Hi, the garden-tool group we supply wants a small robot mower to sell under its own name, about 20,000 a year. It's for private gardens up to 500 m², for people who don't want to bury a wire, so it has to find its way by camera. They reopen the price every January and expect it to fall, so parts and assembly have to come in under €290 from the start.

It should get over the 500 m² in a day and run at least an hour on a charge, at 18 V and about 60 W on average. It has to park on the dock they already sell: two sprung contacts 51 mm apart, 100 mm above the floor, reaching 20 mm into the nose, 21 V and up to 3 A. It may arrive 10 mm off to either side. Keep it within 650 long, 450 wide and 270 high, and under 10 kg, because people will carry it in one hand. The gardens have slopes of 40%, and it has to work both up and down them. Cutting height is set from the phone, at least 25 to 50 mm.

It lives outdoors in rain and gets hosed down, so IP45. Safety is IEC 60335-2-107, with the blades stopped within 2 seconds of someone lifting it or hitting stop. People will thump that stop button, so allow 150 N. If it runs into something the cameras missed, it must notice and back off without a hard knock.

## Design

**What the garden asks of it**

I size for the full 10 kg. On a 40% slope, with a rolling resistance of 0.1, it needs 98 N × (0.37 + 0.09) = 45 N. Covering 500 m² in a day is modest: a 193 mm cut at 0.25 m/s, a speed that the bumper can soften on the level, gives 0.193 × 0.25 × 3,600 = 174 m² an hour, or about 140 with overlap. That is three charges, or four if half of it is mown downhill at 0.15 m/s. The other load cases are 98 N on the carrying grip, 150 N on the stop button, and a blind hit at full speed.

**Two driven wheels, and what they cost downhill**

Two 215 mm wheels drive and steer at the rear, and two casters carry the nose. Each wheel needs 45 / 2 × 0.1075 = 2.4 N·m. The geared motors give 4.5 N·m rated and 9 peak at 40 rpm.

Grip is the harder limit. I estimate the centre of mass 110 mm ahead of the axle and 120 mm up, with the caster wheels 321 mm ahead. Nose up on 40%, the drive wheels carry about 81% of the load on the ground. With a grip of 0.6 that gives 0.48 against the 0.42 needed. Nose down they carry only 51%, so the mower holds on about 30%.

Four driven wheels would cure this. But each drive motor with gearbox weighs 0.75 kg, so two more take a 9.0 kg mower past 10 kg even without its casters, and they add cost. I keep two, which leaves the downhill shortfall. The tyres need sharper lugs with a grip of (0.4 + 0.05) / 0.51 = 0.9, enough to back uphill from a hit with the casters dragging. Their shape and rubber have to be found by trial on wet grass, and the model doesn't have them yet. Until they hold, the controller keeps the mower off slopes above 25%.

The two drives lie crosswise in one line. Each runs 112 mm inward from its pad, 141 mm off centre, so they fit between the wheels. A die-cast aluminium flange carries the gearbox, a 6901 bearing and a lip seal. Bearing and seal seats are turned in one chucking, so that they run true to each other. The whole weight on one wheel, 28 mm outboard of that bearing, bends the 12 mm shaft with 2.7 N·m, or 16 MPa.

**Changing the cut without missing the dock**

Raising the whole body on its wheels would be one way to set the height. It would also move the charging plates by the same amount, and the dock's contacts stand at a fixed 100 mm. So only the cutting deck moves, by 20 mm each way, for a cut of 20 to 60 mm.

The blade motor stands in a glass-filled nylon cup that slides on two 8 mm rods, 156 mm apart. Nylon swells in the wet, so one rod is fixed and the other floats 0.8 mm each way. A Tr8 × 2 screw lifts the cup at 3 mm/s. Its lead angle has a tangent of 2 / (π × 7) = 0.09, so it holds without a brake as long as the thread's friction stays above that. A rubber bellows closes the tub round the cup.

**Blades that give way**

A rigid bar would pass every stone's blow into the motor. Instead, three thin blades swing on a 160 mm disc, driven directly at 2,850 rpm. At that speed about 18 N of centrifugal force holds each blade out. A belt would add parts and losses for no gain.

The shield round the blades is open at the front as a comb. The gaps between its teeth narrow inward to about 10.5 mm at their foot, less than a 12 mm test finger. With 15 teeth the gap at each end of the comb would be about 11.9 mm at its foot, too near the finger's size. So there are 17, and the last on each side stands against the shield's edge. The comb still has to prove itself in the finger test. The teeth end about 7 mm from the blade tips. The shield clears the swinging caster wheels by about 8 mm, which limits the cut's width.

**A bumper that leaves the cameras alone**

The whole shell could float and sense a hit. But the two side cameras sit in it, and would then move against the stereo camera behind the visor. So the shell is fixed, and only a polypropylene skirt moves. It hangs on four posts, and two springs push it forward with 16 N at rest and about 28 N at the end.

The wheels stand 10.5 mm behind the skirt, so it gets 8 mm of travel. Its pockets have 35° ramps, which turn 5 mm of sideways push into 3.5 mm astern. The same two Hall sensors therefore read both directions. The charging plates stand behind the skirt's full travel, and the dock reaches them through two windows, each 37 mm wide.

**Stopping it**

The stop cap stands on two stems, each guided in the console and again 46 mm lower, so it can't tip. Each stem opens its own switch. Either switch drops both power relays, with no controller between, and the blade relay at rest brakes the motor through 1.2 ohms.

Each caster stem drops 10 mm when the nose is lifted, and takes its magnet away from a sensor. Lifted by the tail, the casters stay loaded, so a gyro on the main board has to catch the tilt. It has still to be added to the board's circuit, with an accelerometer that reads the slope for the 25% limit.

**One dry room**

The main and vision boards and the drive motors share a flame-retardant ABS tub under an inner cover. A 4 mm sponge cord between them is squeezed to 2.7 mm, with all 14 screws outside it. Membrane vents let the tub and the camera bay breathe, so heat and cold showers don't pump water past the seals. The battery lies behind the axle in its own bay, closed from below by a gasketed hatch.

The grip under the tail is a 100 mm lip, 30 mm deep. Taken as a simple beam and 3 mm thick like the tub's walls, 98 × 100 / 8 = 1.2 N·m over 45 mm³ would give 27 MPa. ABS takes about 40, and the closed top of the grip helps. But a jerk can double the load, so the lip is 5 mm thick: 30 × 5² / 6 = 125 mm³ gives 10 MPa, or 20 in a jerk.

**Made for 20,000 a year and a falling price**

At this volume moulds pay for themselves, so the large pieces are plastic: ASA for shell and lid, polypropylene for the skirt, ABS inside, glass-filled nylon for cup, disc and caster forks. This asks for draft, even walls of 2.5 to 3 mm, apart from the carrying lip, and few slides. Brackets and plates are stamped. Machined metal is kept for seats that must stay true, such as the flange and the disc hub.

The price also settles repetition: one drive unit serves both sides, one caster serves both corners, and one small Hall board is used in five places. Motors, bearings, seals, cameras, satellite receiver and battery are bought. The pack is ten 18650 cells, 18 V and 5 Ah.

**Leads, assembly and service**

All leads run inside. The deck's lead has a free bow for the lift. Leads from the inner cover have loops, so it can be plugged in while held 120 mm above the tub. The shell's cameras and lamps part at four sealed plugs. Lift, ribbon and serial leads have plugs that don't fit each other's sockets.

The key switch and the lift go into the tub first, then bellows, hub, shield, drives, casters and boards. Inner cover, battery, skirt, shell, contacts, wheels and disc follow, with the blades last. Blades change from below with one screw each.

**Check against the brief**

- Size: met, 587 × 400 × 244 mm.
- Mass: met on an estimate of 9.0 kg; to be weighed.
- 500 m² a day: met by calculation, in three charges, or four on slopes. With 5 Ah / 3 A = 1.7 h on the dock between runs, that takes about 7 h, or 10 on slopes.
- One hour: met, 90 Wh / 60 W = 1.5 h.
- 60 W average: to be tested. Level driving and electronics take about 15 W, which leaves 45 W for the blades.
- Dock: met in position, and for 10 mm of side error if the dock's contacts are no wider than 17 mm, which has to be asked of the buyer. Its 21 V suits five cells at 4.2 V, and its 3 A pass through a 5 A fuse.
- 40% uphill: missed until the sharper tyres hold. Motors and grip are enough by calculation, with the grip to be tested on wet grass, but the controller's 25% limit counts uphill too.
- 40% downhill: missed, about 30% nose down, of which the controller allows 25%.
- Cutting height: met, 20 to 60 mm by motor. Setting it from the phone, over the vision board's radio, needs an app that has still to be written.
- Finding its way by camera: to be tested in gardens. The satellite receiver that helps needs corrections from the dock; whether theirs sends any is a question for the group.
- One-hand carrying: to be tested with the 5 mm lip; at 3 mm a jerk would bring it to 54 MPa, more than ABS takes.
- IP45, IEC 60335-2-107, the 2-second stop and the 150 N thump: to be tested, except for a lift by the tail grip. There a sure stop is missed, as the casters don't sense the lift and the gyro alone must catch it. A lever in the grip must therefore break the stop button's circuit when a hand lifts there. Its pivot, its return and a switch that stays dry have to be worked out, and the model doesn't have it yet; lifts beside it have to be tested. Lever, gyro and tyres hold up the mower's release.
- Blind hits: noticed only where the skirt is, so not behind the mower, above 141 mm, or below about 60 mm at the nose. At the 0.45 m/s that the motors can reach, the soft knock would be missed. Even if braking starts at first touch, wheels (about 32 N, as the weight shifts forward) and springs (22 N on average) slow 10 kg by 5.4 m/s², so 8 mm covers √(2 × 5.4 × 0.008) = 0.29 m/s. Cameras can't slow it for what they miss, so the controller caps its speed at 0.25 m/s, which takes 6.0 mm to stop, as the springs average only 20 N over that way, and at 0.15 m/s downhill. Nose down on 25% the weight pulls with 24 N against about 31 N from the wheels and 19 N from the springs, so it slows by 2.6 m/s² and stops in 4.3 mm. On 40% the weight would pull with 36 N against about 40 N from the sharper tyres and 20 N from the springs, so it would slow by 2.4 m/s² and stop in 4.7 mm. How soon the sensors start the braking has to be tested; on the level 8 - 6.0 = 2.0 mm is left for it, or 8 ms. Where there is no skirt, the controller takes a jump in the wheel motors' current as a hit; that, and the knock that nothing softens there, are to be tested.
- €290: not costed; parts and assembly have to be priced before release, with room for the yearly fall. Two driven wheels, repeated units and moulded bodies serve it.

design.py (build123d, millimetres) builds the pieces and their assembly, and ends with product, the parts list, where each made piece names the folder of its shop programs. Its other words: bodies: what moves as one, the first standing still; joins: how the copies of a body hold; joints: a tree, each at 0 in the pose drawn; holds_by: the pair that keeps a setting, or hand, or load; lifted: off the floor for this move; stops: copies that meet at the end of a range; couples: gears, screws, belts and cables; followers: pushed along until they touch; rolls: how it runs on the floor; springs: their two ends; cables: drawn only; order: each copy with the way it comes from, and how far; show: about six seconds of the product at work; along: threaded on before the wire is fixed; yearly: how many are made in a year; spec: the ratings, loads, sizes and flows of such a product; drives: what moves each axis; unit: two parts of one bought reducer or screw. Part 1 of 3:

FILE: design.py
"""Camera-guided robot lawn mower. The drive axle runs along x at y = 0, the nose points to -y, the left side to +x."""
import functools
import math

from build123d import *


SKIN = 2.5  # wall of shell, lid, visor, cover and most small mouldings
WALL = 3  # wall of tub and skirt
DRAFT = math.tan(math.radians(1.5))
RIB_DRAFT = math.tan(math.radians(0.6))
PILOT = {2.9: 2.3, 3.5: 2.8, 4.2: 3.3}  # holes for thread-forming screws

# ---- Shell. A nose curve is (half width, front y, flat share of the front, corner run-out, y where it ends).
SHELL_FOOT, SHELL_TOP, CROWN = 142, 242, 3
BAND_FOOT, BAND_TOP = (189, -420, 0.55, 55, -118), (178, -417, 0.58, 52, -118)  # at SHELL_FOOT and SHELL_TOP
TAIL_FOOT = ((189, 112), (125, 148), (60, 150))
TAIL_TOP = ((178, 81), (118, 111), (60, 114))
TAIL_CUT = ((95, 142), (195, 168))  # x, z of the tail's lower edge
LEDGE_Z, SHOULDER_Z = 195, 135
LEDGE, SHOULDER = (152, -394, 0.6, 35, -230), (270, -446, 0.22, 84, -230)  # the shoulder slopes from the one to the other
FACET_X = 181
ROOF = (  # y; x and z of the crease beside the top; z of the flank's facet at FACET_X
    (-290, 151, 239, 181), (-227, 151, 239, 188), (-150, 152, 239, 198), (-115, 152, 239, 202), (-85, 152, 239, 207), (-60, 152, 239, 213),
    (-35, 152, 239, 221), (-10, 152, 239, 225), (15, 151, 239, 227), (37, 147, 239, 226), (60, 138, 238.4, 218), (80, 130, 236, 208),
    (100, 124, 232, 191), (118, 119, 227, 173), (160, 108, 210, 130))
ARCH_Y, ARCH_Z, ARCH_R = 2, 101, 124  # the arch's edge is not turned inward, which would lock the core
BAY = ((230, -520, 0), (230, -274, 0), (150, -274, 10), (134, -264, 40))  # half outline (x, y, radius) of the room for visor and lid
BAY_LEAN = 0.09
WELL_RIM = ((68, -226, 24), (83, -92, 30), (72, -68, 20), (46, -41, 14))
WELL_FOOT = ((45, -197, 8), (56, -102, 20), (52, -82, 12), (34, -56, 8))
WELL_Z, WELL_LIP = 225, 4
CAMERA_OPENING, DAM_Z, DAM_GASKET_T = ((74, -374, 8), (74, -292, 8)), 190.5, 3  # in the ledge; a dam on the inner cover seals round it
SHADE_X, SHADE_TOP = 14, 228  # two fins on the ledge keep the fill light's reflection from the lenses
SHELL_MOUNTS = [(side * x, y, z) for x, y, z in ((72, -398, 165), (155, -215, 203), (70, 123, 178)) for side in (1, -1)]

# ---- Visor and lid
LID_Z = 236
VISOR_FOOT, VISOR_TOP = (151, -393, 0.6, 35, -230), (152, -397, 0.6, 37, -230)
LID_EDGE = (153, -399, 0.6, 37, -230)
LID_ROLL = ((0, 0), (2, 0.7), (3.6, 3), (4.8, 7), (5.6, 12), (6.3, 18))  # rise and inset of the rolled edge
LID_POSTS, LID_POST_Z = [(side * x, y) for x, y in ((96, -364), (118, -292)) for side in (1, -1)], 224
LAMP_Z, LAMP_H, LAMP_FRONT = 216, 3.5, -339

# ---- Side pods
POD = ((-334, 144, 3), (-287, 144, 3), (-275, 177, 3), (-333, 177, 19))  # y, z, radius of the face's corners
POD_X, POD_WALL = 189, 2
LENS_Y, LENS_Z, LENS_D = -307, 161, 19
POD_SEAT_X, POD_SCREWS = 173.5, 30

# ---- Skirt, which is the bumper
SKIRT_TOP, SKIRT_KNEE, SKIRT_END = 141.5, 133, -118
SKIRT_EDGE, SKIRT_BELT, SKIRT_FOOT = (189, -421, 0.55, 55, -100), (190, -431, 0.58, 51, -100), (193, -436, 0.55, 54, -100)
SKIRT_LOW, SKIRT_RISE = 45, 0.045  # its lower edge at the wheel, and the rise toward the nose
HEM, HEM_OUT = 7, 1.2
CONTACT_X, CONTACT_Z, WINDOW_W, WINDOW_H = 25.5, 100, 37, 23
BUMP, SWAY, RAMP = 8, 5, 35  # travel astern, all that the wheels leave, and to each side; the ramps turn a push on the flank into travel astern
SHELF_EDGE = ((140, -395, 40), (140, -60, 0))  # inner edge of the shelf that it hangs by
GUIDE_POSTS, POST_D = [(side * 156, y) for y in (-325, -142) for side in (1, -1)], 10
BUMP_SPRING_X, BUMP_SPRING_Z, BUMP_SPRING_Y, BUMP_SPRING_L, BUMP_SPRING_D, BUMP_SPRING_WIRE = 160, 137.5, -290, 28, 8, 0.8
BUMP_SENSOR, MAGNET_LAG, MAGNET_Z = (112, -232), 5, 100.5  # the sensor lies inside the tub, its magnet under the floor and a little behind it

# ---- Console and stop button
CONSOLE = ((36, -187, 4), (46, -112, 20), (46, -88, 8), (30, -68, 6))
CONSOLE_TOP, CONSOLE_KNEE, CONSOLE_FLARE = 236.5, 226, 4.5
DIGIT_Y, DIGIT_PITCH, DIGIT_W, DIGIT_H, STROKE = -158.5, 14.5, 9, 20, 2.4
LIGHTS, LIGHT_Y, LIGHT_W, LIGHT_H = ("white", "white", "green", "white", "red"), -173.5, 6, 2.4  # the status lights, from right to left
DIFFUSER_T, CELL_WALL = 1.1, 1.2
STOP = ((39, -119, 5), (41, -96, 8), (28, -80, 6))
STOP_TOP, STOP_TRAVEL = 244, 2.5
STOP_STEMS, STOP_STEM_D, STOP_STEM_FOOT, STOP_STEM_TOP, STOP_BOSS_Z = [(22, -99), (-22, -99)], 6, 178, 242.5, 236
HIGH_GUIDE_Z, LOW_GUIDE_Z = 227.5, 181  # each stem is guided in the console and in the inner cover, so that the cap can't tip
COLLAR_D, COLLAR_T, SWITCH_X, SWITCH_H = 13.5, 1.5, 16, 3.5  # the stem's collar is its upper stop, and opens a switch on the display board
CONSOLE_SCREWS = [(0, -181), (35.5, -158), (-35.5, -158), (34, -83), (-34, -83)]
DISPLAY_Z, DISPLAY_SCREWS = 218, [(side * x, y) for x, y in ((26, -181), (26, -122)) for side in (1, -1)]
RAIN_PINS = [(9, -74), (-9, -74)]
RAIN_PROFILE = [(0, -10), (1.2, -10), (1.52, -9.4), (1.52, 0), (3.1, 0), (3.3, 0.2), (3.3, 0.7), (2.7, 1.3), (0, 1.3)]  # r, z
RAIN_GLAND_D, RAIN_GLAND_DEPTH = 5.35, 2  # under each electrode's head an O-ring 3 x 1.5 seals its shank
STOP_SPRING_D, STOP_SPRING_WIRE, STOP_SPRING_Z, STOP_SPRING_L = 12.4, 0.9, 232.5, 9.3
STOP_SEAT = STOP_SPRING_Z - 0.5

# ---- Drive wheels: their own z runs outward from the tyre's inner face
WHEEL_R, TREAD_R, RIM_R, WHEEL_X, TYRE_W = 107.5, 98.5, 94, 152, 44
LUGS, LUG_ROOT, LUG_TIP, LUG_STAGGER, TREAD_SPLIT = 11, 8, 4.5, 10, 25
WHEEL_PHASE = 3
CAP_R, CAP_FACE, CAP_SEAT = 87.5, 48, 41
SPOKE_W, SPOKE_IN, DISH_IN, DISH_OUT, DISH_DEPTH = 28, 28, 56, 76, 4.5
WEB_Z, HUB_Z, HEX = 23, 6, 10
HOOK_R, HOOK_Z, HOOKS = 45, 37, 3

# ---- Chassis tub and inner cover
TUB = ((128, -385, 30), (128, 110, 30))
SUMP_Z, SUMP_Y, FLOOR_Z, RIM_Z, TONGUE_Z, SEAM_Z = 66, -62, 108, 142, 154.3, 157
TUB_RIM = ((95, -408, 20), (140, -386, 30), (168, -338, 20), (168, -128, 6), (145, -116, 6), (145, 104, 30), (92, 134, 12))
COVER_SCREWS = [(side * x, y) for x, y in ((30, -396), (139, -340), (139, -255), (139, -165), (139, -70), (139, 55), (25, 121)) for side in (1, -1)]
COVER_DECK, COVER_STEP, COVER_TOP, CORD = 176, -250, 213.5, 4
COVER_GROMMETS, TUB_GROMMET = [(0, -305), (100, -282), (-100, -282)], (0, -371)
COVER_HOLE, TUB_HOLE = 16, 8  # a grommet stays on its leads, whose plugs and terminals pass the bare hole
LAMP_LEADS, POLE_LEADS, HALL_WIRES = 4, 1.25, 1.1  # how far from the middle of their grommet or bundle these leads pass
CAMERA_PLUG, LAMP_PLUG, INLINE_L, INLINE_Z = (100, -327), (64, -342), 36, 4.5  # sealed plugs on the cover's deck, at which the shell's leads part
CORD_NIBS = 24
RIBBON_SLOT, ANTENNA = (0, -82), (0, 40)
VENTS, VENT_HOLE = [(-70, 60, COVER_TOP), (0, -345, COVER_DECK)], 12  # the tub breathes through the first, and the camera bay into the tub through the second
GRIP_W, GRIP_GAP, GRIP_DEPTH, GRIP_LIP = 100, 26, 30, 5  # the carrying grip under the tail; its lip is thicker than the walls, for a jerk
KEY_X, KEY_Z, KEY_BARREL, KEY_FLAT, KEY_OFF, KEY_START = -80, 126, 19, 8.5, 45, -45

# ---- Battery
BAY_X, BAY_Y, BAY_W, BAY_Z = 92, 61, 62, 110
PACK_L, PACK_W, PACK_H, PACK_Z = 146, 57, 38, 70
STRAP_X, STRAP_W, STRAP_T, BATTERY_SOCKET = 83, 20, 1.5, (81, 80)
HATCH_L, HATCH_W = 222, 96
HATCH_SCREWS = [(side * x, BAY_Y + way * y) for x, y in ((103, 21), (35, 41.5)) for way in (1, -1) for side in (1, -1)]

# ---- Wheel drives; their own z runs outward from the tub's pad
PAD_X, PAD_BORE, FLANGE_T, FLANGE_NOSE = 141, 48, 4, 16
FLANGE_SCREWS = [(x, y) for x in (19, -19) for y in (31, -31)]
GEARBOX_D, GEARBOX_L, GEARBOX_PCD, MOTOR_L, RATIO, AXLE_D = 42, 50, 36, 62, 100, 12
BEARING_D, BEARING_W, SEAL_D, SEAL_W = 24, 6, 22, 7  # bearing 6901 and shaft seal 12 x 22 x 7
ORING_D, GROOVE_W, GROOVE_DEPTH = 52, 2.8, 1.5  # O-ring 50 x 2
SHAFT_END = WHEEL_X + WEB_Z - PAD_X

# ---- Cutting deck; its own origin lies on the floor under the disc
DECK_Y, LIFT, CUT_Z = -190, 20, 40
CUP_R, CUP_Z, ARM_Z, OPENING_R = 35, 64, 149, 39
ROD_X, ROD_D, ROD_Z, ROD_L, SLEEVE_Z, SPOKE_Z, BRIDGE_Z = 78, 8, 91, 90, 122, 136, 181
ROD_FLOAT, ROD_SHOULDER = 0.8, 7  # the right rod is fixed; the left one floats in x at both ends, and so follows the cup as it swells
LEAD_Y, LEAD, LEAD_D, NUT_PCD, LIFT_MAGNET_X = 48, 2, 8, 16, -44  # rods, lead screw and bridge stand in one line, LEAD_Y behind the disc
BRIDGE_T, BRIDGE_X, BRIDGE_W, BRIDGE_FOOT, FOOT_Z = 3, 96, 46, 119, 121
BRIDGE_SCREWS = [(side * 111, way * 13) for way in (1, -1) for side in (1, -1)]
LIFT_SCREWS = [(x, way * 9) for x in (-9, 24) for way in (1, -1)]
RING_SCREWS = (61.5, 6, 15)  # radius, count, first angle
BLADE_MOTOR_D, BLADE_MOTOR_L, BLADE_MOTOR_PCD, SPINDLE_D = 57, 58, 44, 8
CUP_RING = 53.5  # O-ring 52 x 1.5 under the motor, outside its screws
SQUEEZED, BEAD = 1.6, 0.4  # the bellows' flanges, and the sealing bead on each
SHIELD_R, SHIELD_Z = 112, 36
HOOP_R, SHIELD_RIB_H = 54, 12  # ribs run from a hoop round the bellows out to the shield's rim
TEETH, TOOTH_PITCH, TOOTH_T, TOOTH_IN = 17, 7.5, 3.6, 103  # the comb in the shield's mouth, whose gaps of 10.5 pass no finger; the last teeth stand against the mouth's ends
LIMITER_D, LIMITER_FLANGE, LIMITER_T = 5.6, 9, 0.9  # steel sleeves carry the clamping force of the blade motor's screws
HUB_D, HUB_FOOT, HUB_FLANGE, HUB_NECK, HUB_TOP, HUB_SPIGOT, HUB_PCD = 34, 47, 7, 16, 62, 12, 24
DISC_R, DISC_Z, PIVOT_R, BLADES = 80, 41.5, 70, 3
BLADE_L, BLADE_W, BLADE_T, BLADE_EYE, BLADE_HOLE, BEVEL = 35, 18, 0.6, 9, 6.3, 20
SHOULDER_D, SHOULDER_L, BLADE_HEAD_D, BLADE_HEAD_H, BLADE_THREAD, RELIEF_D, RELIEF_L = 6, 1.4, 10, 3, 7, 3.1, 1.1

# ---- Casters; their own origin lies on the floor under the stem
CASTERS, TRAIL, CASTER_R, CASTER_W, DROP = [(100, -343), (-100, -343)], 22, 40, 30, 10
STEM_SHANK, STEM_HEAD, STEM_FOOT, STEM_TOP, CLIP_Z = 9.95, 16, 83, 144, 139
CROWN_Z, FORK_TOP, FORK_IN, FORK_OUT, HOUSING_TOP, EAR_T, DOME_Z = 86, 99, 18, 21.5, 128, 4.2, 149

# ---- Charging contacts, camera and boards
CONTACT_FACE, CONTACT_W, CONTACT_T, CONTACT_LEG, CONTACT_LOW, CONTACT_SCREW_Y = -421, 42, 0.8, 20, 87, -410  # the plates stand behind the skirt's whole travel
CARRIER_SCREWS = [(14, -360), (-14, -360)]
CAMERA_Y, CAMERA_Z, CAMERA_BASE, CAMERA_FEET, CAMERA_HOLES = -347, 215, 196, [(50, -333), (-50, -333)], 90
PCB = 1.6
MAIN_AT, MAIN_SIZE, MAIN_HOLES = (0, -12, 135), (184, 140), [(x, y) for x in (-80, 0, 80) for y in (-62, 62)]
VISION_AT, VISION_SIZE, VISION_HOLES = (0, -312, 126), (100, 80), [(x, y) for x in (-44, 44) for y in (-34, 34)]
DISPLAY_AT, DISPLAY_SIZE = (0, -138, DISPLAY_Z), (62, 96)
HALL_SIZE, HALL_PITCH, CASTER_HALL_Z, BUMP_HALL_Z = (56, 14), 48, 155, 118.5
SINK_W, SINK_H, SINK_FINS, CHIP_W, CHIP_H = 40, 20, 8, 17, 1.4
PLUGS = {"Battery": (16, 8.2, 24), "Power": (12, 8.5, 16), "Motor": (15.5, 9, 18), "Data": (14, 4.5, 9), "Signal": (8, 4.5, 9), "Ribbon": (16, 9.6, 5.5),
         "Lift": (17.4, 5.75, 9.8), "Serial": (12.4, 5.75, 9.8)}  # length, width, height
MAIN_PLUGS = {"J1": ("Battery", 62, 58), "J2": ("Power", -62, 58), "J3": ("Motor", 72, -24), "J4": ("Motor", -72, -24), "J5": ("Motor", -36, -56),
              "J6": ("Lift", 36, -60), "J7": ("Data", 16, -60), "J8": ("Serial", 58, -60), "J9": ("Signal", 80, -44), "J10": ("Signal", -80, -44),
              "J11": ("Signal", 68, -44), "J12": ("Signal", -68, -44), "J13": ("Signal", -58, -60), "J14": ("Serial", -16, 60),
              "J15": ("Signal", -40, 62), "J16": ("Signal", 72, 47)}
MAIN_FUSE = (40, 58)
VISION_PLUGS = {"J1": ("Serial", 26, 34), "J2": ("Data", 0, -34), "J3": ("Data", 38, 8), "J4": ("Data", -38, 8), "J5": ("Signal", 40, 20), "J6": ("Signal", -40, 20)}
DISPLAY_PLUGS = {"J1": ("Ribbon", 0, 42), "J2": ("Signal", 0, 24)}
HALL_PLUG = ("Signal", 12, 0)


# ---------------------------------------------------------------- shapes that the features are made of
def both(half):
    """A whole outline from its half at +x, listed from the front to the rear."""
    return (*half, *((-x, y, r) for x, y, r in reversed(half)))


def rect(x0, x1, y0, y1, r=0):
    return ((x0, y0, r), (x1, y0, r), (x1, y1, r), (x0, y1, r))


def outline(corners, z=0, inset=0):
    """The wire through corners (x, y, radius), anticlockwise, at height z and moved in by inset."""
    points, turns = [Vector(x, y, z) for x, y, _ in corners], []
    for k, (point, (_, _, r)) in enumerate(zip(points, corners)):
        a, b = (point - points[k - 1]).normalized(), (points[(k + 1) % len(points)] - point).normalized()
        left, bend = Vector(-a.Y - b.Y, a.X + b.X, 0), math.atan2(a.cross(b).Z, a.dot(b))
        point = point + left * (inset / (1 + a.dot(b)))
        r = r and max(r - math.copysign(1, bend) * inset, 0.3)
        run, rise = r * abs(math.tan(bend / 2)), r * (1 / math.cos(bend / 2) - 1)
        turns.append((point - a * run, point + (b - a).normalized() * rise, point + b * run, r))
    edges = []
    for k, (start, middle, end, r) in enumerate(turns):
        edges += [Edge.make_three_point_arc(start, middle, end)] if r else []
        edges.append(Edge.make_line(end, turns[(k + 1) % len(turns)][0]))
    return Wire(edges)


def block(corners, *levels, on=Plane.XY):
    """An outline drawn through levels: heights, or (height, inset) where it has draft."""
    levels = [level if isinstance(level, tuple) else (level, 0) for level in levels]
    return on.location * Solid.make_loft([outline(corners, z, inset) for z, inset in levels], ruled=True)


def drafted(corners, root, tip, slope=DRAFT, on=Plane.XY):
    """An outline drawn from root to tip, which narrows on the way."""
    return block(corners, root, (tip, abs(tip - root) * slope), on=on)


def turned(*profile):
    """A profile of (r, z) turned about z."""
    return Solid.revolve(Face(Wire.make_polygon([(r, 0, z) for r, z in profile])), 360, Axis.Z)


def pin(d, root, tip, slope=0):
    """A round pin or hole on the z axis, which narrows from root to tip."""
    return turned((0, root), (d / 2, root), (d / 2 - abs(tip - root) * slope, tip), (0, tip))


def boss(d, root, tip):
    """A boss that is d across at its tip."""
    return pin(d + 2 * abs(tip - root) * RIB_DRAFT, root, tip, RIB_DRAFT)


def pilot(screw, mouth, end):
    """The cored hole for a thread-forming screw, with its lead-in."""
    way, r = math.copysign(1, end - mouth), PILOT[screw] / 2
    return turned((0, mouth), (r + 0.4, mouth), (r + 0.05, mouth + 0.5 * way), (r + 0.05 - abs(end - mouth) * 0.009, end), (0, end))


def tower(root, tip):
    """A hollow tower for a 4.2 screw from below: its body, and the room for head and shank."""
    return boss(14, root + 1, tip), boss(9.4, root - 0.1, tip - SKIN).fuse(pin(4.6, tip - SKIN - 0.1, tip + 1))


def bush_seat(d, low, waist, high, stock=0):
    """A reamed bore for two bushes, with a lead-in at each end; with stock, the hole that is cored for it from both ends."""
    r, lead_in = d / 2 - stock, 0.4 + stock
    return turned((0, low), (d / 2 + 0.4, low), (r, low + lead_in), *([(r - stock / 2, waist)] if stock else []), (r, high - lead_in), (d / 2 + 0.4, high), (0, high))


def face_groove(d, width, depth, face):
    """The groove for an O-ring of mean diameter d, sunk from a face that looks up; a negative depth for one that looks down."""
    return turned((d / 2 - width / 2 - 0.1, face), (d / 2 + width / 2 + 0.1, face), (d / 2 + width / 2, face - depth), (d / 2 - width / 2, face - depth))


def rib(a, b, root, tip, t=1.8):
    """A rib from a to b in plan, t thick at its root."""
    length, angle = math.dist(a, b), math.degrees(math.atan2(b[1] - a[1], b[0] - a[0]))
    return Location((*a, 0), angle) * drafted(rect(0, length, -t / 2, t / 2), root, tip, RIB_DRAFT)


def ring_of(radius, count, start=0, centre=(0, 0)):
    return [(centre[0] + radius * math.cos(t), centre[1] + radius * math.sin(t)) for t in (math.radians(start + 360 * k / count) for k in range(count))]


def hexagon(across):
    return [(x, y, 0) for x, y in ring_of(across / math.sqrt(3), 6)]


def one(shape):
    return max(shape.solids(), key=lambda solid: solid.volume)


def between(a, b, share):
    return tuple(p + (q - p) * share for p, q in zip(a, b))


def nose(curve, z, inset=0, tail=None, rise=0):
    """The plan of the nose at height z, closed by a tail or cut square; with rise it climbs toward the front."""
    w, front, flat, run, end = curve
    w, front = w - inset, front + inset
    poles = [(0, front), (flat * w, front), (w, front), (w, front + run), (w, end)]
    rear = [(x - inset * (k < 2) / (1 + 2 * k), y - inset * (0.7 if k == 0 else 1.05)) for k, (x, y) in enumerate(tail)] if tail else [(w, end + 10)]
    edges = []
    for side in (1, -1):
        at = lambda x, y: Vector(side * x, y, z + rise * (SKIRT_END - y))
        edges += [Edge.make_bezier(*(at(*p) for p in poles)), Edge.make_line(at(w, end), at(*rear[0]))]
        edges += [Edge.make_bezier(at(*rear[0]), at(*rear[1]), at(*rear[1]), at(*rear[2]))] if tail else []
    edges.append(Edge.make_line(at(*rear[-1]), at(-rear[-1][0], rear[-1][1])))
    return Wire(edges)


def eased(rows, y):
    """The row at y, on curves that pass through the given rows and never overshoot them."""
    rates = [[(v - u) / (b[0] - a[0]) for u, v in zip(a, b)] for a, b in zip(rows, rows[1:])]
    slopes = [rates[0], *([2 * p * q / (p + q) if p * q > 0 else 0 for p, q in zip(a, b)] for a, b in zip(rates, rates[1:])), rates[-1]]
    k = min(max(sum(row[0] <= y for row in rows) - 1, 0), len(rows) - 2)
    h = rows[k + 1][0] - rows[k][0]
    t = (y - rows[k][0]) / h
    return [(1 + 2 * t) * (1 - t) ** 2 * a + t * (1 - t) ** 2 * h * p + t * t * (3 - 2 * t) * b + t * t * (t - 1) * h * q
            for a, b, p, q in zip(rows[k], rows[k + 1], slopes[k], slopes[k + 1])][1:]


LEFT, RIGHT = Plane.YZ, Plane((0, 0, 0), x_dir=(0, 1, 0), z_dir=(-1, 0, 0))  # their z runs out of the mower's sides
FRONT = Plane.XZ  # its z runs out of the nose


def pair(shape):
    """A feature of the left side, and its mirror image."""
    return [shape, shape.mirror(Plane.YZ)]


# ---------------------------------------------------------------- shell, lid, visor, pods and skirt
def roof_section(y, inset):
    """Across the shell at y: the crowned top between two creases, and a facet down each flank."""
    (x1, z1, z2), (_, z1_on, z2_on) = eased(ROOF, y), eased(ROOF, y + 1)
    slope = (z1 - z2) / (FACET_X - x1)
    top, facet = inset * math.hypot(1, z1_on - z1), inset * math.hypot(1, slope, z1_on - z1)
    z2 -= inset * math.hypot(1, slope, z2_on - z2)
    x1, z1 = x1 - (facet - top) / slope, z1 - top
    edge = z2 - (z1 - z2) / (FACET_X - x1) * (198 - FACET_X)
    chain = [(-x1, y, z1), (-198, y, edge), (-198, y, 60), (198, y, 60), (198, y, edge), (x1, y, z1)]
    return Wire([*(Edge.make_line(a, b) for a, b in zip(chain, chain[1:])), Edge.make_three_point_arc(chain[-1], (0, y, z1 + CROWN), chain[0])])


def band(inset, low):
    """The shell's upright sides: band, flanks and tail."""
    shares = [(z, (z - SHELL_FOOT) / (SHELL_TOP - SHELL_FOOT)) for z in (low, SHELL_TOP + 6)]
    return Solid.make_loft([nose(between(BAND_FOOT, BAND_TOP, s), z, inset, [between(a, b, s) for a, b in zip(TAIL_FOOT, TAIL_TOP)]) for z, s in shares], ruled=True)


def well(inset):
    grow, drop = -0.9 * inset, 0.6 * inset
    rim = [between(foot, top, 1.1) for foot, top in zip(WELL_FOOT, WELL_RIM)]
    return Solid.make_loft([outline(both(WELL_FOOT), WELL_Z - WELL_LIP, grow + 0.2), outline(both(WELL_FOOT), WELL_Z - drop, grow),
                            outline(both(rim), WELL_Z + 1.1 * (SHELL_TOP - WELL_Z) - drop, grow)], ruled=True)


@functools.cache
def shell_form(inset=0):
    """The shell's outer body, or that which lies inset below its surface."""
    roof = Solid.make_loft([roof_section(ROOF[0][0] + 15 * k, inset) for k in range(31)])
    bay = block(both(BAY), (120, 125 * BAY_LEAN - inset), (250, -5 * BAY_LEAN - inset))
    shoulder = Solid.make_loft([nose(SHOULDER, SHOULDER_Z - inset, 0.45 * inset), nose(LEDGE, LEDGE_Z - inset, 0.45 * inset)], ruled=True)
    return one(roof.cut(bay).fuse(shoulder).cut(well(inset)) & band(inset, SHELL_FOOT - 2 * inset))


def shell_trim():
    """What is cut away below the shell: the wheel arches and the tail's rising edge."""
    arch = LEFT.location * Pos(ARCH_Y, ARCH_Z) * pin(2 * ARCH_R, 400, 132)
    (x0, z0), (x1, z1) = TAIL_CUT
    tail = block([(x0 - 100, z0 - (z1 - z0), 0), (400, 100, 0), (400, z1, 0), (x1, z1, 0)], -400, -60, on=FRONT)
    return pair(arch) + pair(tail)


def pod_opening(*levels):
    return block(rect(LENS_Y - 19, LENS_Y + 19, LENS_Z - 10, LENS_Z + 10, 9), *levels, on=LEFT)


def visor_lip():
    """It locates the visor's foot, and keeps its adhesive"""
    form = lambda *levels: Solid.make_loft([nose(VISOR_FOOT, LEDGE_Z + z, SKIN + inset) for z, inset in levels], ruled=True)
    return form((-1, 0.05), (3, 0.45)).cut(form((-2, 2), (4, 1.7))) & drafted(rect(-200, 200, -450, CAMERA_OPENING[1][1]), LEDGE_Z - 2, LEDGE_Z + 4)


def make_shell():
    posts = [Pos(x, y) * boss(8.4, z + 42, z).cut(pilot(4.2, z, z + 43)) for x, y, z in SHELL_MOUNTS]
    ribs = [rib((-172, y), (172, y), SHELL_TOP, SHELL_TOP - 12, 1.6) for y in (-246, -26)]
    ribs += [rib((x, y + way * 3), (x, y + way * 24), z + 30, z + 3, 1.8) for x, y, z in SHELL_MOUNTS if abs(x) < 100 for way in [math.copysign(1, y)]]
    stand, room = tower(LEDGE_Z - SKIN, LID_POST_Z)
    with BuildPart() as shell:
        add(shell_form())
        add(shell_form(SKIN).cut(*posts, *ribs), mode=Mode.SUBTRACT)
        add([Pos(x, y) * stand for x, y in LID_POSTS])
        add([visor_lip(), *pair(rib((SHADE_X, VISOR_FOOT[1] + 3.5), (SHADE_X, CAMERA_OPENING[0][1] - 1), LEDGE_Z - 1, SHADE_TOP, 2.2))])
        add([*shell_trim(), *pair(pod_opening(165, 195)), block(both(CAMERA_OPENING), LEDGE_Z - 5, LEDGE_Z + 1), *(Pos(x, y) * room for x, y in LID_POSTS)], mode=Mode.SUBTRACT)
    return shell.part


@functools.cache
def lid_form(inset=0):
    levels = [(LID_Z + z - inset * (1.6 if k == 0 else 1), step + inset * (0.8 if k else 1)) for k, (z, step) in enumerate(LID_ROLL)]
    rolled = Solid.make_loft([nose(LID_EDGE, z, step) for z, step in levels])
    crown = Solid.extrude(Face(roof_section(ROOF[0][0], inset)).moved(Pos(0, -150, 0)), (0, 250, 0))
    return one(rolled & crown & block(both(BAY), (LID_Z - 5, 1 + inset), (SHELL_TOP + 2, 1.3 + inset)))


def make_lid():
    with BuildPart() as lid:
        add(lid_form())
        add(lid_form(SKIN), mode=Mode.SUBTRACT)
        post = boss(7.4, SHELL_TOP, LID_POST_Z).cut(pilot(4.2, LID_POST_Z, SHELL_TOP + 1))
        add([(Pos(x, y) * post) & lid_form(SKIN / 2).fuse(Pos(x, y) * pin(10, LID_POST_Z, LID_Z)) for x, y in LID_POSTS])
    return lid.part


def visor_form(inset, past=0):
    shares = [(LEDGE_Z - past, -past / (LID_Z - LEDGE_Z)), (LID_Z + past, 1 + past / (LID_Z - LEDGE_Z))]
    return Solid.make_loft([nose(between(VISOR_FOOT, VISOR_TOP, s), z, inset) for z, s in shares], ruled=True)


def visor_end(gap):
    return block(both(BAY), (120, 125 * BAY_LEAN + gap), (250, -5 * BAY_LEAN + gap))


def lamp_slot(play=0, reach=160):
    return block(rect(LAMP_FRONT + play, -260, LAMP_Z - LAMP_H / 2 + play, LAMP_Z + LAMP_H / 2 - play, 1.5), 135, reach, on=LEFT)


def make_visor():
    with BuildPart() as visor:
        add(visor_form(0))
        add(visor_form(SKIN, 1), mode=Mode.SUBTRACT)
        add(visor_end(0.5), mode=Mode.INTERSECT)
        add(pair(lamp_slot()), mode=Mode.SUBTRACT)
    return visor.part


def make_lamp(side=1):
    """A flexible LED strip, as it lies in the visor's slot."""
    with BuildPart() as lamp:
        add(visor_form(-0.2))
        add(visor_form(4.5, 1), mode=Mode.SUBTRACT)
        add(lamp_slot(0.05), mode=Mode.INTERSECT)
        add(visor_end(1), mode=Mode.INTERSECT)
        if side < 0:
            mirror(about=Plane.YZ, mode=Mode.REPLACE)
    return lamp.part


def pod_form(inset=0):
    edge = [(POD_X - 2, inset + 0.1), (POD_X - 0.6, 0.7), (POD_X, 2)] if not inset else [(POD_X - inset, inset + 0.1)]
    return block(POD, (POD_X - 20, inset - 0.35), *edge, on=LEFT)


def pod_spigot():
    """Four tongues in the corners of the shell's opening, which locate the pod"""
    root, tip = POD_X - 1.5, POD_SEAT_X + 2
    cross = [block(rect(LENS_Y - y, LENS_Y + y, LENS_Z - z, LENS_Z + z), (root, 0.15), tip, on=LEFT) for y, z in ((30, 5.5), (9, 20))]
    return pod_opening((root, 0.06), (tip, 0.2)).cut(pod_opening((root, 1.55), (tip, 1.4)), *cross).solids()


def make_pod(side=1):
    with BuildPart() as pod:
        add(pod_form())
        add(pod_form(POD_WALL), mode=Mode.SUBTRACT)
        add(band(-0.1, SHELL_FOOT - 9), mode=Mode.SUBTRACT)
        add(pod_spigot())
        with Locations(*[LEFT.location * Pos(LENS_Y + way * POD_SCREWS / 2, LENS_Z) for way in (1, -1)]):
            add(boss(5.8, POD_X - 1, POD_SEAT_X))
            add(pilot(2.9, POD_SEAT_X, POD_X - 2), mode=Mode.SUBTRACT)
        with Locations(LEFT.location * Pos(LENS_Y, LENS_Z)):
            add(turned((0, POD_X - 3), (LENS_D / 2 - 1.5, POD_X - 3), (LENS_D / 2, POD_X), (0, POD_X)), mode=Mode.SUBTRACT)
        if side < 0:
            mirror(about=Plane.YZ, mode=Mode.REPLACE)
    return pod.part


@functools.cache
def skirt_form(inset=0):
    hem = [nose(SKIRT_FOOT, SKIRT_LOW - inset, inset - HEM_OUT, rise=SKIRT_RISE), nose(SKIRT_FOOT, SKIRT_LOW + HEM, inset, rise=SKIRT_RISE)]
    return Solid.make_loft([*hem, nose(SKIRT_BELT, SKIRT_KNEE - 0.4 * inset, inset), nose(SKIRT_EDGE, SKIRT_TOP - inset, 0.7 * inset)], ruled=True)


def contact_windows():
    front = -SKIRT_FOOT[1]
    return [block(rect(x - WINDOW_W / 2, x + WINDOW_W / 2, CONTACT_Z - WINDOW_H / 2, CONTACT_Z + WINDOW_H / 2, 2.5), (front + 6, -0.15), (front - 10, 0.15), on=FRONT) for x in (CONTACT_X, -CONTACT_X)]


def spring_trough(grow, top):
    """Narrow where it holds the spring's front end, wide where the tub's seat sways in it."""
    near, far, seat = BUMP_SPRING_D / 2 + 0.3, BUMP_SPRING_D / 2 + 2.4 + SWAY, BUMP_SPRING_Y + BUMP_SPRING_L
    half = ((near, BUMP_SPRING_Y, 0), (near, BUMP_SPRING_Y + 4, 0), (far, seat - BUMP - 5, 0), (far, seat + 15, 0))
    return Pos(BUMP_SPRING_X, 0) * block(both(half), (BUMP_SPRING_Z - BUMP_SPRING_D / 2 - grow, -grow), (top, -grow - 0.1))


def guide_pocket():
    """The room of a guide post, which the springs seat between the two ramps at its rear"""
    r = POST_D / 2
    apex = r / math.cos(math.radians(RAMP))
    knee = apex - (r + SWAY) * math.tan(math.radians(RAMP))
    return [(x, y, r - 0.1) for x, y in ((r + SWAY, -r - BUMP), (r + SWAY, knee), (0, apex), (-r - SWAY, knee), (-r - SWAY, -r - BUMP))]


def magnet_arm(room=False):
    """It hangs from the shelf and reaches in under the tub's floor; with room, the space above it instead"""
    x, y, edge, top, high = BUMP_SENSOR[0], BUMP_SENSOR[1] + MAGNET_LAG, SHELF_EDGE[0][0], MAGNET_Z + 0.5, SKIRT_TOP - 1
    side = [(x - 12, top - WALL, 0), (edge + 2, top - WALL, 7), (edge + WALL + 0.1, high, 0), (edge + 0.1, high, 0), (edge - 1, top, 4), (x - 12, top, 0)]
    space = [(x - 12, top - 1, 0), (edge + 0.5, top - 1, 5), (edge + 1.5, high, 0), (x - 12, high, 0)]
    plan = ((x - 10, y - 10, 9), (edge + 6, y - 10, 0), (edge + 6, y + 10, 0), (x - 10, y + 10, 9))
    return block(space if room else side, -y - 12, -y + 12, on=FRONT) & drafted(plan, SKIRT_TOP, top - WALL - 1, RIB_DRAFT)


def make_skirt():
    shelf, edge, (mx, my) = SKIRT_TOP - WALL, SHELF_EDGE[0][0], (BUMP_SENSOR[0], BUMP_SENSOR[1] + MAGNET_LAG)
    with BuildPart() as skirt:
        add(skirt_form())
        add(skirt_form(WALL), mode=Mode.SUBTRACT)
        add(block(rect(-220, 220, SKIRT_END, 0), (SKIRT_LOW - 5, 0.6), (SKIRT_TOP + 1, -0.6)), mode=Mode.SUBTRACT)
        add(block(both(SHELF_EDGE), shelf - 2, SKIRT_TOP + 1), mode=Mode.SUBTRACT)
        add(contact_windows(), mode=Mode.SUBTRACT)
        with Locations(*GUIDE_POSTS):
            add(block(guide_pocket(), shelf - 2, SKIRT_TOP + 1), mode=Mode.SUBTRACT)
        add(pair(spring_trough(SKIN, shelf + 1)))
        add(pair(spring_trough(0, SKIRT_TOP + 1)), mode=Mode.SUBTRACT)
        add([Pos(x, y) * pin(10 if abs(x) > 100 else 13, shelf - 2, SKIRT_TOP + 1) for x, y, _ in SHELL_MOUNTS[:4]], mode=Mode.SUBTRACT)  # ways to the shell's screws
        add(pair(magnet_arm()) + pair(rib((edge + 1.5, my), (edge + 7, my), shelf + 1, MAGNET_Z + 8, 2.2)))
        with Locations((mx, my), (-mx, my)):  # each magnet is pressed in past a ring that keeps it
            add(boss(14.5, MAGNET_Z - 1, MAGNET_Z + 6))
            add(turned((0, MAGNET_Z + 6), (5.2, MAGNET_Z + 6), (4.7, MAGNET_Z + 5.4), (4.97, MAGNET_Z + 5.05), (4.97, MAGNET_Z), (0, MAGNET_Z)), mode=Mode.SUBTRACT)
    return skirt.part


# ---------------------------------------------------------------- console
def console_form(inset=0):
    levels = [(COVER_TOP + 1 - inset, inset - CONSOLE_FLARE - 0.4), (CONSOLE_KNEE - 0.2 * inset, inset - CONSOLE_FLARE), (CONSOLE_TOP - inset, 0.65 * inset)]
    return block(both(CONSOLE), *levels)


LIGHT_PITCH = 4 * DIGIT_PITCH / len(LIGHTS)
DIGITS, LIGHT_XS = [(k - 1.5) * DIGIT_PITCH for k in range(4)], [(k - (len(LIGHTS) - 1) / 2) * LIGHT_PITCH for k in range(len(LIGHTS))]


def segments(play):
    """The outlines of the 28 strokes of the four digits, and of the status lights."""
    flat, upright = (DIGIT_W - STROKE - 2 * CELL_WALL, STROKE), (STROKE, DIGIT_H / 2 - STROKE)
    strokes = [(0, k * DIGIT_H / 2, *flat) for k in (-1, 0, 1)] + [(i * DIGIT_W / 2, j * DIGIT_H / 4, *upright) for i in (-1, 1) for j in (-1, 1)]
    places = [(x + dx, DIGIT_Y + dy, w, h) for x in DIGITS for dx, dy, w, h in strokes] + [(x, LIGHT_Y, LIGHT_W, LIGHT_H) for x in LIGHT_XS]
    return [rect(x - w / 2 + play, x + w / 2 - play, y - h / 2 + play, y + h / 2 - play) for x, y, w, h in places]


def light_cells():
    """The outlines of the rooms under the strokes and lights, one for each LED."""
    t, inner, outer, quarter, end = CELL_WALL / 2, (DIGIT_W - STROKE) / 2, (DIGIT_PITCH - CELL_WALL) / 2, DIGIT_H / 4, (DIGIT_H + STROKE) / 2
    digit = [(*xs, *ys) for xs in ((-outer, -inner), (inner, outer)) for ys in ((-end, -t), (t, end))]
    digit += [(2 * t - inner, inner - 2 * t, *ys) for ys in ((-end, -quarter - t), (t - quarter, quarter - t), (quarter + t, end))]
    return ([rect(x + x0, x + x1, DIGIT_Y + y0, DIGIT_Y + y1) for x in DIGITS for x0, x1, y0, y1 in digit]
            + [rect(x + t - LIGHT_PITCH / 2, x - t + LIGHT_PITCH / 2, LIGHT_Y - 1.5, DIGIT_Y - end - 2 * t) for x in LIGHT_XS])


def baffle_outline():
    half = 2 * DIGIT_PITCH + CELL_WALL / 2
    return rect(-half, half, LIGHT_Y - 1.5 - CELL_WALL, DIGIT_Y + (DIGIT_H + STROKE) / 2 + CELL_WALL, 0.8)


def make_console():
    under, r, gland = CONSOLE_TOP - 2, STOP_STEM_D / 2, RAIN_GLAND_D / 2
    with BuildPart() as console:
        add(console_form())
        add(console_form(2), mode=Mode.SUBTRACT)
        with Locations(*STOP_STEMS):  # guide, O-ring groove, and the seat of the shim that shuts the groove and carries the spring
            add(turned((0, under + 1), (8.6, under + 1), (8.5, STOP_SEAT - 1.8), (6.2, STOP_SEAT - 2.4), (5.4, HIGH_GUIDE_Z), (0, HIGH_GUIDE_Z)))
            add(turned((0, 240), (6.8, 240), (6.7, STOP_SEAT), (r + 1.25, STOP_SEAT), (r + 1.25, STOP_SEAT - 2), (r + 0.12, STOP_SEAT - 2), (r + 0.12, HIGH_GUIDE_Z + 0.4),
                       (r + 0.5, HIGH_GUIDE_Z), (0, HIGH_GUIDE_Z)), mode=Mode.SUBTRACT)
        for places, tip in ((CONSOLE_SCREWS, COVER_TOP), (DISPLAY_SCREWS, DISPLAY_Z + 1.6)):
            with Locations(*places):
                add(boss(5.4, under + 0.3, tip))
                add(pilot(2.9, tip, under + 0.3), mode=Mode.SUBTRACT)
        with Locations(*RAIN_PINS):
            add(boss(7.5, under + 0.3, under - 5))
            add(pin(3, 240, 220), mode=Mode.SUBTRACT)
            add(turned((0, CONSOLE_TOP), (gland + 0.2, CONSOLE_TOP), (gland, CONSOLE_TOP - 0.3), (gland, CONSOLE_TOP - RAIN_GLAND_DEPTH), (0, CONSOLE_TOP - RAIN_GLAND_DEPTH)), mode=Mode.SUBTRACT)
        add([block(stroke, under - 1, CONSOLE_TOP + 1) for stroke in segments(0)], mode=Mode.SUBTRACT)
    return console.part


def make_digit_mask():
    """The diffuser: each stroke stands in a slot of the console, and a rim below locates the baffle."""
    under, floor = CONSOLE_TOP - 2, CONSOLE_TOP - 2 - DIFFUSER_T
    with BuildPart() as mask:
        add(block(baffle_outline(), (under, -1.45), (floor - 2, -1.4)))
        add(block(baffle_outline(), (floor, -0.1), (floor - 2, -0.3)), mode=Mode.SUBTRACT)
        add([block(stroke, under - 0.4, CONSOLE_TOP) for stroke in segments(0.1)])
    return mask.part


def make_light_baffle():
    """White walls between board and diffuser keep each LED's light to its own stroke"""
    top, foot = CONSOLE_TOP - 2 - DIFFUSER_T, DISPLAY_Z + PCB
    with BuildPart() as baffle:
        add(drafted(baffle_outline(), top, foot, RIB_DRAFT))
        add([drafted(cell, top, foot, RIB_DRAFT) for cell in light_cells()], mode=Mode.SUBTRACT)
    return baffle.part


def stop_form(inset=0):
    foot = CONSOLE_TOP + STOP_TRAVEL
    return block(both(STOP), (foot - inset, inset), *([(STOP_TOP - 1.2, 0.15), (STOP_TOP - 0.3, 0.6), (STOP_TOP, 1.4)] if not inset else [(STOP_TOP - inset, inset + 0.15)]))


def make_stop_cap():
    r = STOP_STEM_D / 2  # the stems are knurled and pressed in
    with BuildPart() as cap:
        add(stop_form())
        add(stop_form(2.2), mode=Mode.SUBTRACT)
        with Locations(*STOP_STEMS):
            add(boss(9.6, STOP_TOP - 1, STOP_BOSS_Z))
            add(turned((0, STOP_BOSS_Z), (r + 0.4, STOP_BOSS_Z), (r, STOP_BOSS_Z + 0.6), (r - 0.055, STOP_STEM_TOP), (0, STOP_STEM_TOP)), mode=Mode.SUBTRACT)
    return cap.part


def stop_stem_profile():
    r, collar, low = STOP_STEM_D / 2, COLLAR_D / 2, HIGH_GUIDE_Z - COLLAR_T
    return [(0, STOP_STEM_FOOT), (r - 0.8, STOP_STEM_FOOT), (r, STOP_STEM_FOOT + 1.2), (r, low), (collar, low), (collar, HIGH_GUIDE_Z), (r, HIGH_GUIDE_Z),
            (r, STOP_STEM_TOP - 0.8), (r - 0.4, STOP_STEM_TOP), (0, STOP_STEM_TOP)]


def make_stop_stem():
    with BuildPart() as stem:
        add(turned(*stop_stem_profile()))
    return stem.part


# ---------------------------------------------------------------- drive wheels
def rim_body():
    return turned((0, 0), (RIM_R - 0.3, 0), (RIM_R, TREAD_SPLIT), (RIM_R - 0.2, CAP_SEAT), (0, CAP_SEAT))


def hook_windows():
    return [Rot(0, 0, 120 * k + 60) * block(rect(HOOK_R - 0.5, HOOK_R + 3.5, -5, 5), WEB_Z - 1, (HOOK_Z, 0.2)) for k in range(HOOKS)]

def make_wheel_core():
    web, bore = WEB_Z + WALL, RIM_R - WALL
    with BuildPart() as core:
        add(rim_body())
        add(turned((0, -1), (bore + 0.3, -1), (bore, WEB_Z), (0, WEB_Z)), mode=Mode.SUBTRACT)
        add(turned((0, CAP_SEAT + 1), (bore + 0.2, CAP_SEAT + 1), (bore, web), (0, web)), mode=Mode.SUBTRACT)
        add(boss(17.5, web - 1, HUB_Z))
        with PolarLocations(0, 12, 15):
            add(rib((7, 0), (bore + 1, 0), web - 1, HUB_Z + 4, 2))
        with PolarLocations(0, 9):  # the cover's seat
            add(rib((81, 0), (bore + 1, 0), web - 1, CAP_SEAT, 2))
        with PolarLocations(0, HOOKS, 60):  # snap hooks with a lead-in of 20 degrees
            hook = ((HOOK_R - 2.6, web - 1), (HOOK_R + 0.4, web - 1), (HOOK_R + 0.4, HOOK_Z + 0.6), (HOOK_R - 0.6, HOOK_Z + 3.5), (HOOK_R - 2, HOOK_Z + 3.5))
            add(block([(r, z, 0) for r, z in hook], -5, 5, on=FRONT) & drafted(rect(HOOK_R - 5, HOOK_R + 3, -4, 4), web - 1, HOOK_Z + 4))
        add(hook_windows(), mode=Mode.SUBTRACT)
        add([block(hexagon(HEX + 0.04), (HUB_Z, -0.65), (HUB_Z + 0.8, -0.15), WEB_Z), pin(6.4, WEB_Z - 1, web + 1)], mode=Mode.SUBTRACT)  # the screw draws the web onto the shaft's end
    return core.part


def lug(root, end, chamfered):
    """A lug on the tread, from the mould's parting to the tyre's side."""
    way = math.copysign(1, end - root)
    section = lambda z, tip, less: Wire.make_polygon([(TREAD_R - 2, -LUG_ROOT / 2 + less, z), (tip, -LUG_TIP / 2 + less, z), (tip, LUG_TIP / 2 - less, z), (TREAD_R - 2, LUG_ROOT / 2 - less, z)])
    return Solid.make_loft([section(root, WHEEL_R - 0.03, 0), section(end - way * chamfered, WHEEL_R - 0.3, 0.25), section(end, WHEEL_R - 8, 0.3)], ruled=True)


def make_tyre():
    with BuildPart() as tyre:
        add(turned((RIM_R - 2, 0), (TREAD_R - 1, 0), (TREAD_R - 0.4, 0.6), (TREAD_R, TREAD_SPLIT), (TREAD_R - 0.3, TYRE_W - 1), (TREAD_R - 1.3, TYRE_W),
                   (CAP_R + 0.7, TYRE_W), (CAP_R + 0.4, CAP_SEAT), (RIM_R - 2, CAP_SEAT)))
        with PolarLocations(0, LUGS):
            add(lug(TREAD_SPLIT, TYRE_W - 1.5, 4.5))
        with PolarLocations(0, LUGS, -LUG_STAGGER):
            add(lug(TREAD_SPLIT, 1.5, 4.5))
        add(rim_body(), mode=Mode.SUBTRACT)
    return tyre.part


def cap_form(inset=0):
    """The wheel cover: a rounded rim, and a dished ring that three raised spokes cross."""
    face, r = CAP_FACE - inset, CAP_R - inset
    rim = [(r, CAP_SEAT - inset), (r - 0.07, CAP_SEAT + 3.2 - 0.4 * inset), (r - 1.6 + 0.3 * inset, face - 1.8 + 0.2 * inset), (CAP_R - 5 - 0.2 * inset, face - 0.4), (CAP_R - 8.5, face)]
    dish = [(DISH_OUT + 1 + 0.4 * inset, face - 0.1), (DISH_OUT - 4 + 0.4 * inset, face - DISH_DEPTH), (DISH_OUT - 9, face - DISH_DEPTH + 0.4), (DISH_IN, face - 1.7), (SPOKE_IN - 6, face - 0.9), (0, face - 0.7)]
    spoke = block(((SPOKE_IN, -SPOKE_W / 2, 11), (CAP_R - 8, -SPOKE_W / 2, 0), (CAP_R - 8, SPOKE_W / 2, 0), (SPOKE_IN, SPOKE_W / 2, 11)), (CAP_SEAT + 1 - inset, inset - 0.6), (face - 0.3, inset + 0.6))
    return turned((0, CAP_SEAT - inset), *rim, *dish).fuse(*(Rot(0, 0, 120 * k) * spoke for k in range(3)))


def pry_notch():
    """In the rim, over a hook and opposite the upper spoke; it takes a screwdriver"""
    return block(rect(-CAP_R - 6, 4 - CAP_R, -5, 5, 1.5), CAP_SEAT - 1, (CAP_FACE + 1, -0.3))


def make_wheel_cover():
    with BuildPart() as cover:
        add(cap_form())
        add([cap_form(2.2), pry_notch()], mode=Mode.SUBTRACT)
        top = CAP_FACE - 2  # the ring whose bead the wheel's hooks catch; its back slopes, so that it can be prised off
        add(turned((HOOK_R + 2.3, top), (HOOK_R + 2.1, HOOK_Z - 2.5), (HOOK_R + 0.6, HOOK_Z - 2.5), (HOOK_R - 0.1, HOOK_Z - 0.9), (HOOK_R - 0.1, HOOK_Z - 0.55), (HOOK_R + 0.45, HOOK_Z), (HOOK_R + 0.55, top)))
    return cover.part


# ---------------------------------------------------------------- tub, inner cover and battery bay
def on_deck(places):
    return [(x, DECK_Y + y) for x, y in places]


def on_bridge(places):
    return on_deck([(x, LEAD_Y + y) for x, y in places])


def on_board(at, places):
    return [(at[0] + x, at[1] + y) for x, y in places]


def drive_place(side):
    return Location((side * PAD_X, 0, WHEEL_R)) * Rot(0, side * 90, 0)


@functools.cache
def tub_form(inset=0):
    """The tub from outside: a deep sump at the rear, a high floor over deck and casters, the battery bay and two closed domes."""
    low = SUMP_Z + inset
    top = (TONGUE_Z, 0.2) if not inset else (TONGUE_Z + 1, inset - 0.3)
    body = block(both(TUB), (low, inset + (RIM_Z - low) * DRAFT), (RIM_Z, inset), top)
    step = drafted(rect(-200, 200, -450, SUMP_Y + inset), SUMP_Z - 1, FLOOR_Z + inset)
    bay = drafted(rect(-BAY_X - inset, BAY_X + inset, BAY_Y - BAY_W / 2 - inset, BAY_Y + BAY_W / 2 + inset, 5 + inset), SUMP_Z - 1, BAY_Z + inset)
    domes = [Pos(x, y) * pin(23 + 2 * inset, FLOOR_Z - 1, DOME_Z + inset, DRAFT / 2) for x, y in CASTERS]
    return body.cut(step, bay, *domes)


def grommet_seat(d, face, way, wall):
    """A hole of d in a panel thinned to 1.5 from the side that way points to."""
    r, back = d / 2, face + (wall + 0.1) * way
    return turned((0, face - way), (r, face - way), (r, face + 1.5 * way), (r + 3, face + 1.5 * way), (r + 3.5, back), (0, back))


def carrying_grip():
    """A lip and two cheeks under the tail; the fingers hook in from below."""
    wall, low = TUB[1][1], RIM_Z - GRIP_DEPTH
    plan = lambda gap: both(((GRIP_W / 2, wall - 10, 0), (GRIP_W / 2, wall + gap, 6)))
    outside = block(plan(GRIP_GAP + GRIP_LIP - WALL), (low, 0.7 - WALL), (low + 1, 0.1 - WALL), (RIM_Z, -0.2 - WALL), (RIM_Z + WALL, -0.1 - WALL))
    return outside.cut(block(plan(GRIP_GAP), (low, -0.6), low + 1, (RIM_Z, 0.3)), tub_form(WALL / 2))


def key_section(play=0):
    """The key switch's barrel, with the flat that keeps it from turning."""
    return pin(KEY_BARREL + 2 * play, -200, 200) & block(rect(-20, KEY_FLAT + play, -20, 20), -200, 200)


def key_hole(reach):
    return Location((KEY_X, TUB[1][1], KEY_Z), (-90, 0, 0)) * (key_section(0.15) & pin(40, -WALL - 2, reach))


def battery_ribs():
    """They locate the pack, and their ends lead it in at 30 degrees."""
    x, y, tip = PACK_L / 2 + 0.1, PACK_W / 2 + 0.1, PACK_Z + 4
    ribs = pair(rib((x, BAY_Y), (BAY_X + 1, BAY_Y), BAY_Z + 1, tip, 2.2))
    ribs += [rib((at, BAY_Y + way * y), (at, BAY_Y + way * (BAY_W / 2 + 1.5)), BAY_Z + 1, tip, 2.2) for at in (4 - PACK_L / 2, 0, PACK_L / 2 - 4) for way in (1, -1)]
    lead_in = block(rect(-x, x, BAY_Y - y, BAY_Y + y), (tip, -3.4), (tip + 3.4 / math.tan(math.radians(30)), 0))
    return [one(each.cut(lead_in)) for each in ribs]


def spring_seat():
    """It hangs from the tub's rim; two cheeks hold the rear end of a bumper spring."""
    x, y, r, tip = BUMP_SPRING_X, BUMP_SPRING_Y + BUMP_SPRING_L, BUMP_SPRING_D / 2, BUMP_SPRING_Z - 3.5
    return drafted(rect(x - r - 2.1, x + r + 2.1, y - 3, y + 3.5), RIM_Z + 1, tip, 0.009).cut(drafted(rect(x - r - 0.3, x + r + 0.3, y - 5, y + 0.04), tip, RIM_Z + 1, 0.009))


def make_tub():
    floor, ledge, roof, sump = FLOOR_Z + WALL, RIM_Z + WALL, BAY_Z + WALL, SUMP_Z + WALL
    adds, cuts = [], []

    def screw_boss(places, screw, root, tip, mouth, end):
        adds.extend(Pos(x, y) * boss(2 * screw + 0.2, root, tip) for x, y in places)
        cuts.extend(Pos(x, y) * pilot(screw, mouth, end) for x, y in places)

    # screws from above
    screw_boss(COVER_SCREWS, 4.2, ledge - 1, SEAM_Z, SEAM_Z, ledge - 0.5)
    screw_boss(on_bridge(BRIDGE_SCREWS), 4.2, floor - 1, FOOT_Z, FOOT_Z, floor - 1.5)
    screw_boss(on_board(VISION_AT, VISION_HOLES), 2.9, floor - 1, VISION_AT[2], VISION_AT[2], floor)
    screw_boss(on_board(MAIN_AT, MAIN_HOLES), 2.9, roof - 2.5, MAIN_AT[2], MAIN_AT[2], roof)
    screw_boss([(side * BUMP_SENSOR[0], BUMP_SENSOR[1] + way * HALL_PITCH / 2) for side in (1, -1) for way in (1, -1)], 2.9, floor - 1, BUMP_HALL_Z, BUMP_HALL_Z, floor - 1.1)
    # screws from below, all in blind holes
    screw_boss(ring_of(*RING_SCREWS, (0, DECK_Y)), 3.5, floor - 1, floor + 9, FLOOR_Z, floor + 6.6)
    screw_boss(CARRIER_SCREWS, 3.5, floor - 1, floor + 10.6, FLOOR_Z, floor + 8.3)
    screw_boss(HATCH_SCREWS, 4.2, sump - 1, sump + 12.5, SUMP_Z, sump + 10)
    screw_boss([(STRAP_X, BAY_Y), (-STRAP_X, BAY_Y)], 4.2, BAY_Z + 1, PACK_Z, PACK_Z, PACK_Z + 17)
    cuts += pair(Pos(STRAP_X, BAY_Y) * boss(4.2, roof + 1, PACK_Z + 17 + SKIN))
    screw_boss(GUIDE_POSTS, 4.2, ledge - 1, ledge + 9.5, SKIRT_TOP - WALL - 0.3, ledge + 7)
    adds += [Pos(x, y) * pin(POST_D, RIM_Z + 1, SKIRT_TOP - WALL - 0.3, RIB_DRAFT) for x, y in GUIDE_POSTS]
    adds += [*battery_ribs(), *pair(spring_seat())]
    for x, y in CASTERS:  # one post takes the caster's screw from below and the Hall board's from above
        posts = [(x, y + way * HALL_PITCH / 2) for way in (1, -1)]
        adds += [Pos(*post) * boss(7.6, floor - 1, CASTER_HALL_Z) for post in posts]
        adds += [rib((x, y + way * 12.5), (x, y + way * (HALL_PITCH / 2 - 2.5)), floor - 1, DOME_Z, 2.2) for way in (1, -1)]
        cuts += [Pos(*post) * hole for post in posts for hole in (pilot(4.2, FLOOR_Z, CASTER_HALL_Z - 11), pilot(2.9, CASTER_HALL_Z, CASTER_HALL_Z - 9))]
    for x, y, z in SHELL_MOUNTS:  # hollow towers for the shell's screws
        stand, room = tower(RIM_Z, z)
        adds.append(Pos(x, y) * stand)
        cuts.append(Pos(x, y) * room)
    for side in (1, -1):  # wells for the cup's sleeves over the sockets of the guide rods; pads of the wheel drives
        rod, mouth, r = Pos(side * ROD_X, DECK_Y + LEAD_Y), SLEEVE_Z - 1 - LIFT, ROD_D / 2 + 0.05
        reach = r + ROD_FLOAT * (side > 0)
        adds += [rod * boss(22.5, FLOOR_Z + 1, mouth - SKIN), rod * boss(14.5, mouth - 1, ROD_Z - 3)]
        cuts += [rod * boss(17.5, floor + 1, mouth), rod * block(rect(-reach, reach, -r, r, ROD_D / 2), ROD_Z - 0.5, (mouth - 0.6, -0.1), (mouth, -0.6))]
        wall = TUB[0][0] - PAD_X - 2.5
        adds += [drive_place(side) * s for s in (boss(PAD_BORE + 8, wall, 0), *(Pos(x, y) * boss(8.4, wall, 0) for x, y in FLANGE_SCREWS))]
        cuts += [drive_place(side) * s for s in (pin(PAD_BORE, 0, wall - 4, RIB_DRAFT), *(Pos(x, y) * pilot(4.2, 0, wall + 2) for x, y in FLANGE_SCREWS))]
    adds += pair(block([(127, RIM_Z - 0.25, 0), (144.9, RIM_Z, 0), (144, RIM_Z + 1, 0), (127, RIM_Z + 1, 0)], -42, 42, on=FRONT))  # draft for the mould's slide
    adds += [rib((side * 44, y), (side * (TUB[0][0] - 2), y), floor - 1, floor + 8, 2) for side in (1, -1) for y in (-270, -104)]
    adds += [rib((side * 112, y), (side * 125.9, y), sump - 1, RIM_Z - 4, 3) for side in (1, -1) for y in (-40, 40)]  # these brace the wall beside each drive
    adds += [rib((x, SUMP_Y + 1), (x, BAY_Y - BAY_W / 2 - 1), sump - 1, sump + 8, 2) for x in (-75, -25, 25, 75)]
    cuts += [Pos(0, DECK_Y) * pin(2 * OPENING_R, FLOOR_Z - 1, floor + 1), Pos(*TUB_GROMMET) * grommet_seat(TUB_HOLE, FLOOR_Z, 1, WALL)]
    cuts += [Pos(*BATTERY_SOCKET) * block(rect(-4.2, 4.2, -8, 8, 1), BAY_Z - 1, roof + 1), key_hole(2)]
    with BuildPart() as tub:
        add([tub_form(), carrying_grip(), block(both(TUB_RIM), RIM_Z, (ledge, 0.1)).cut(block(both(TUB), (RIM_Z - 1, WALL / 2), (ledge + 1, WALL / 2)))])
        add(tub_form(WALL), mode=Mode.SUBTRACT)
        add(adds)
        add(cuts, mode=Mode.SUBTRACT)
    return tub.part


def cover_form(inset=0):
    foot = SEAM_Z - 7 - inset
    dome = block(both(TUB), (foot, 4.1 + inset - 0.3 * inset / SKIN), (SEAM_Z, 4 + inset), (COVER_TOP - inset, 4 + inset + (COVER_TOP - SEAM_Z) * DRAFT))
    return dome.cut(block(rect(-200, 200, -450, COVER_STEP + inset), (COVER_DECK - inset, 2), (COVER_TOP + 1, 0)))


def cord_nibs():
    """In pairs along the groove; they pinch the cord, so that it stays in while the cover is lowered."""
    path = outline(both(TUB), 0, 1.5)
    places = [path @ t + (path % t).cross(Vector(0, 0, way * 2.5)) for k in range(CORD_NIBS) for t in [(k + 0.5) / CORD_NIBS] for way in (1, -1)]
    return [Pos(place) * pin(1.8, SEAM_Z + 0.5, SEAM_Z - 4, 0.05) for place in places]
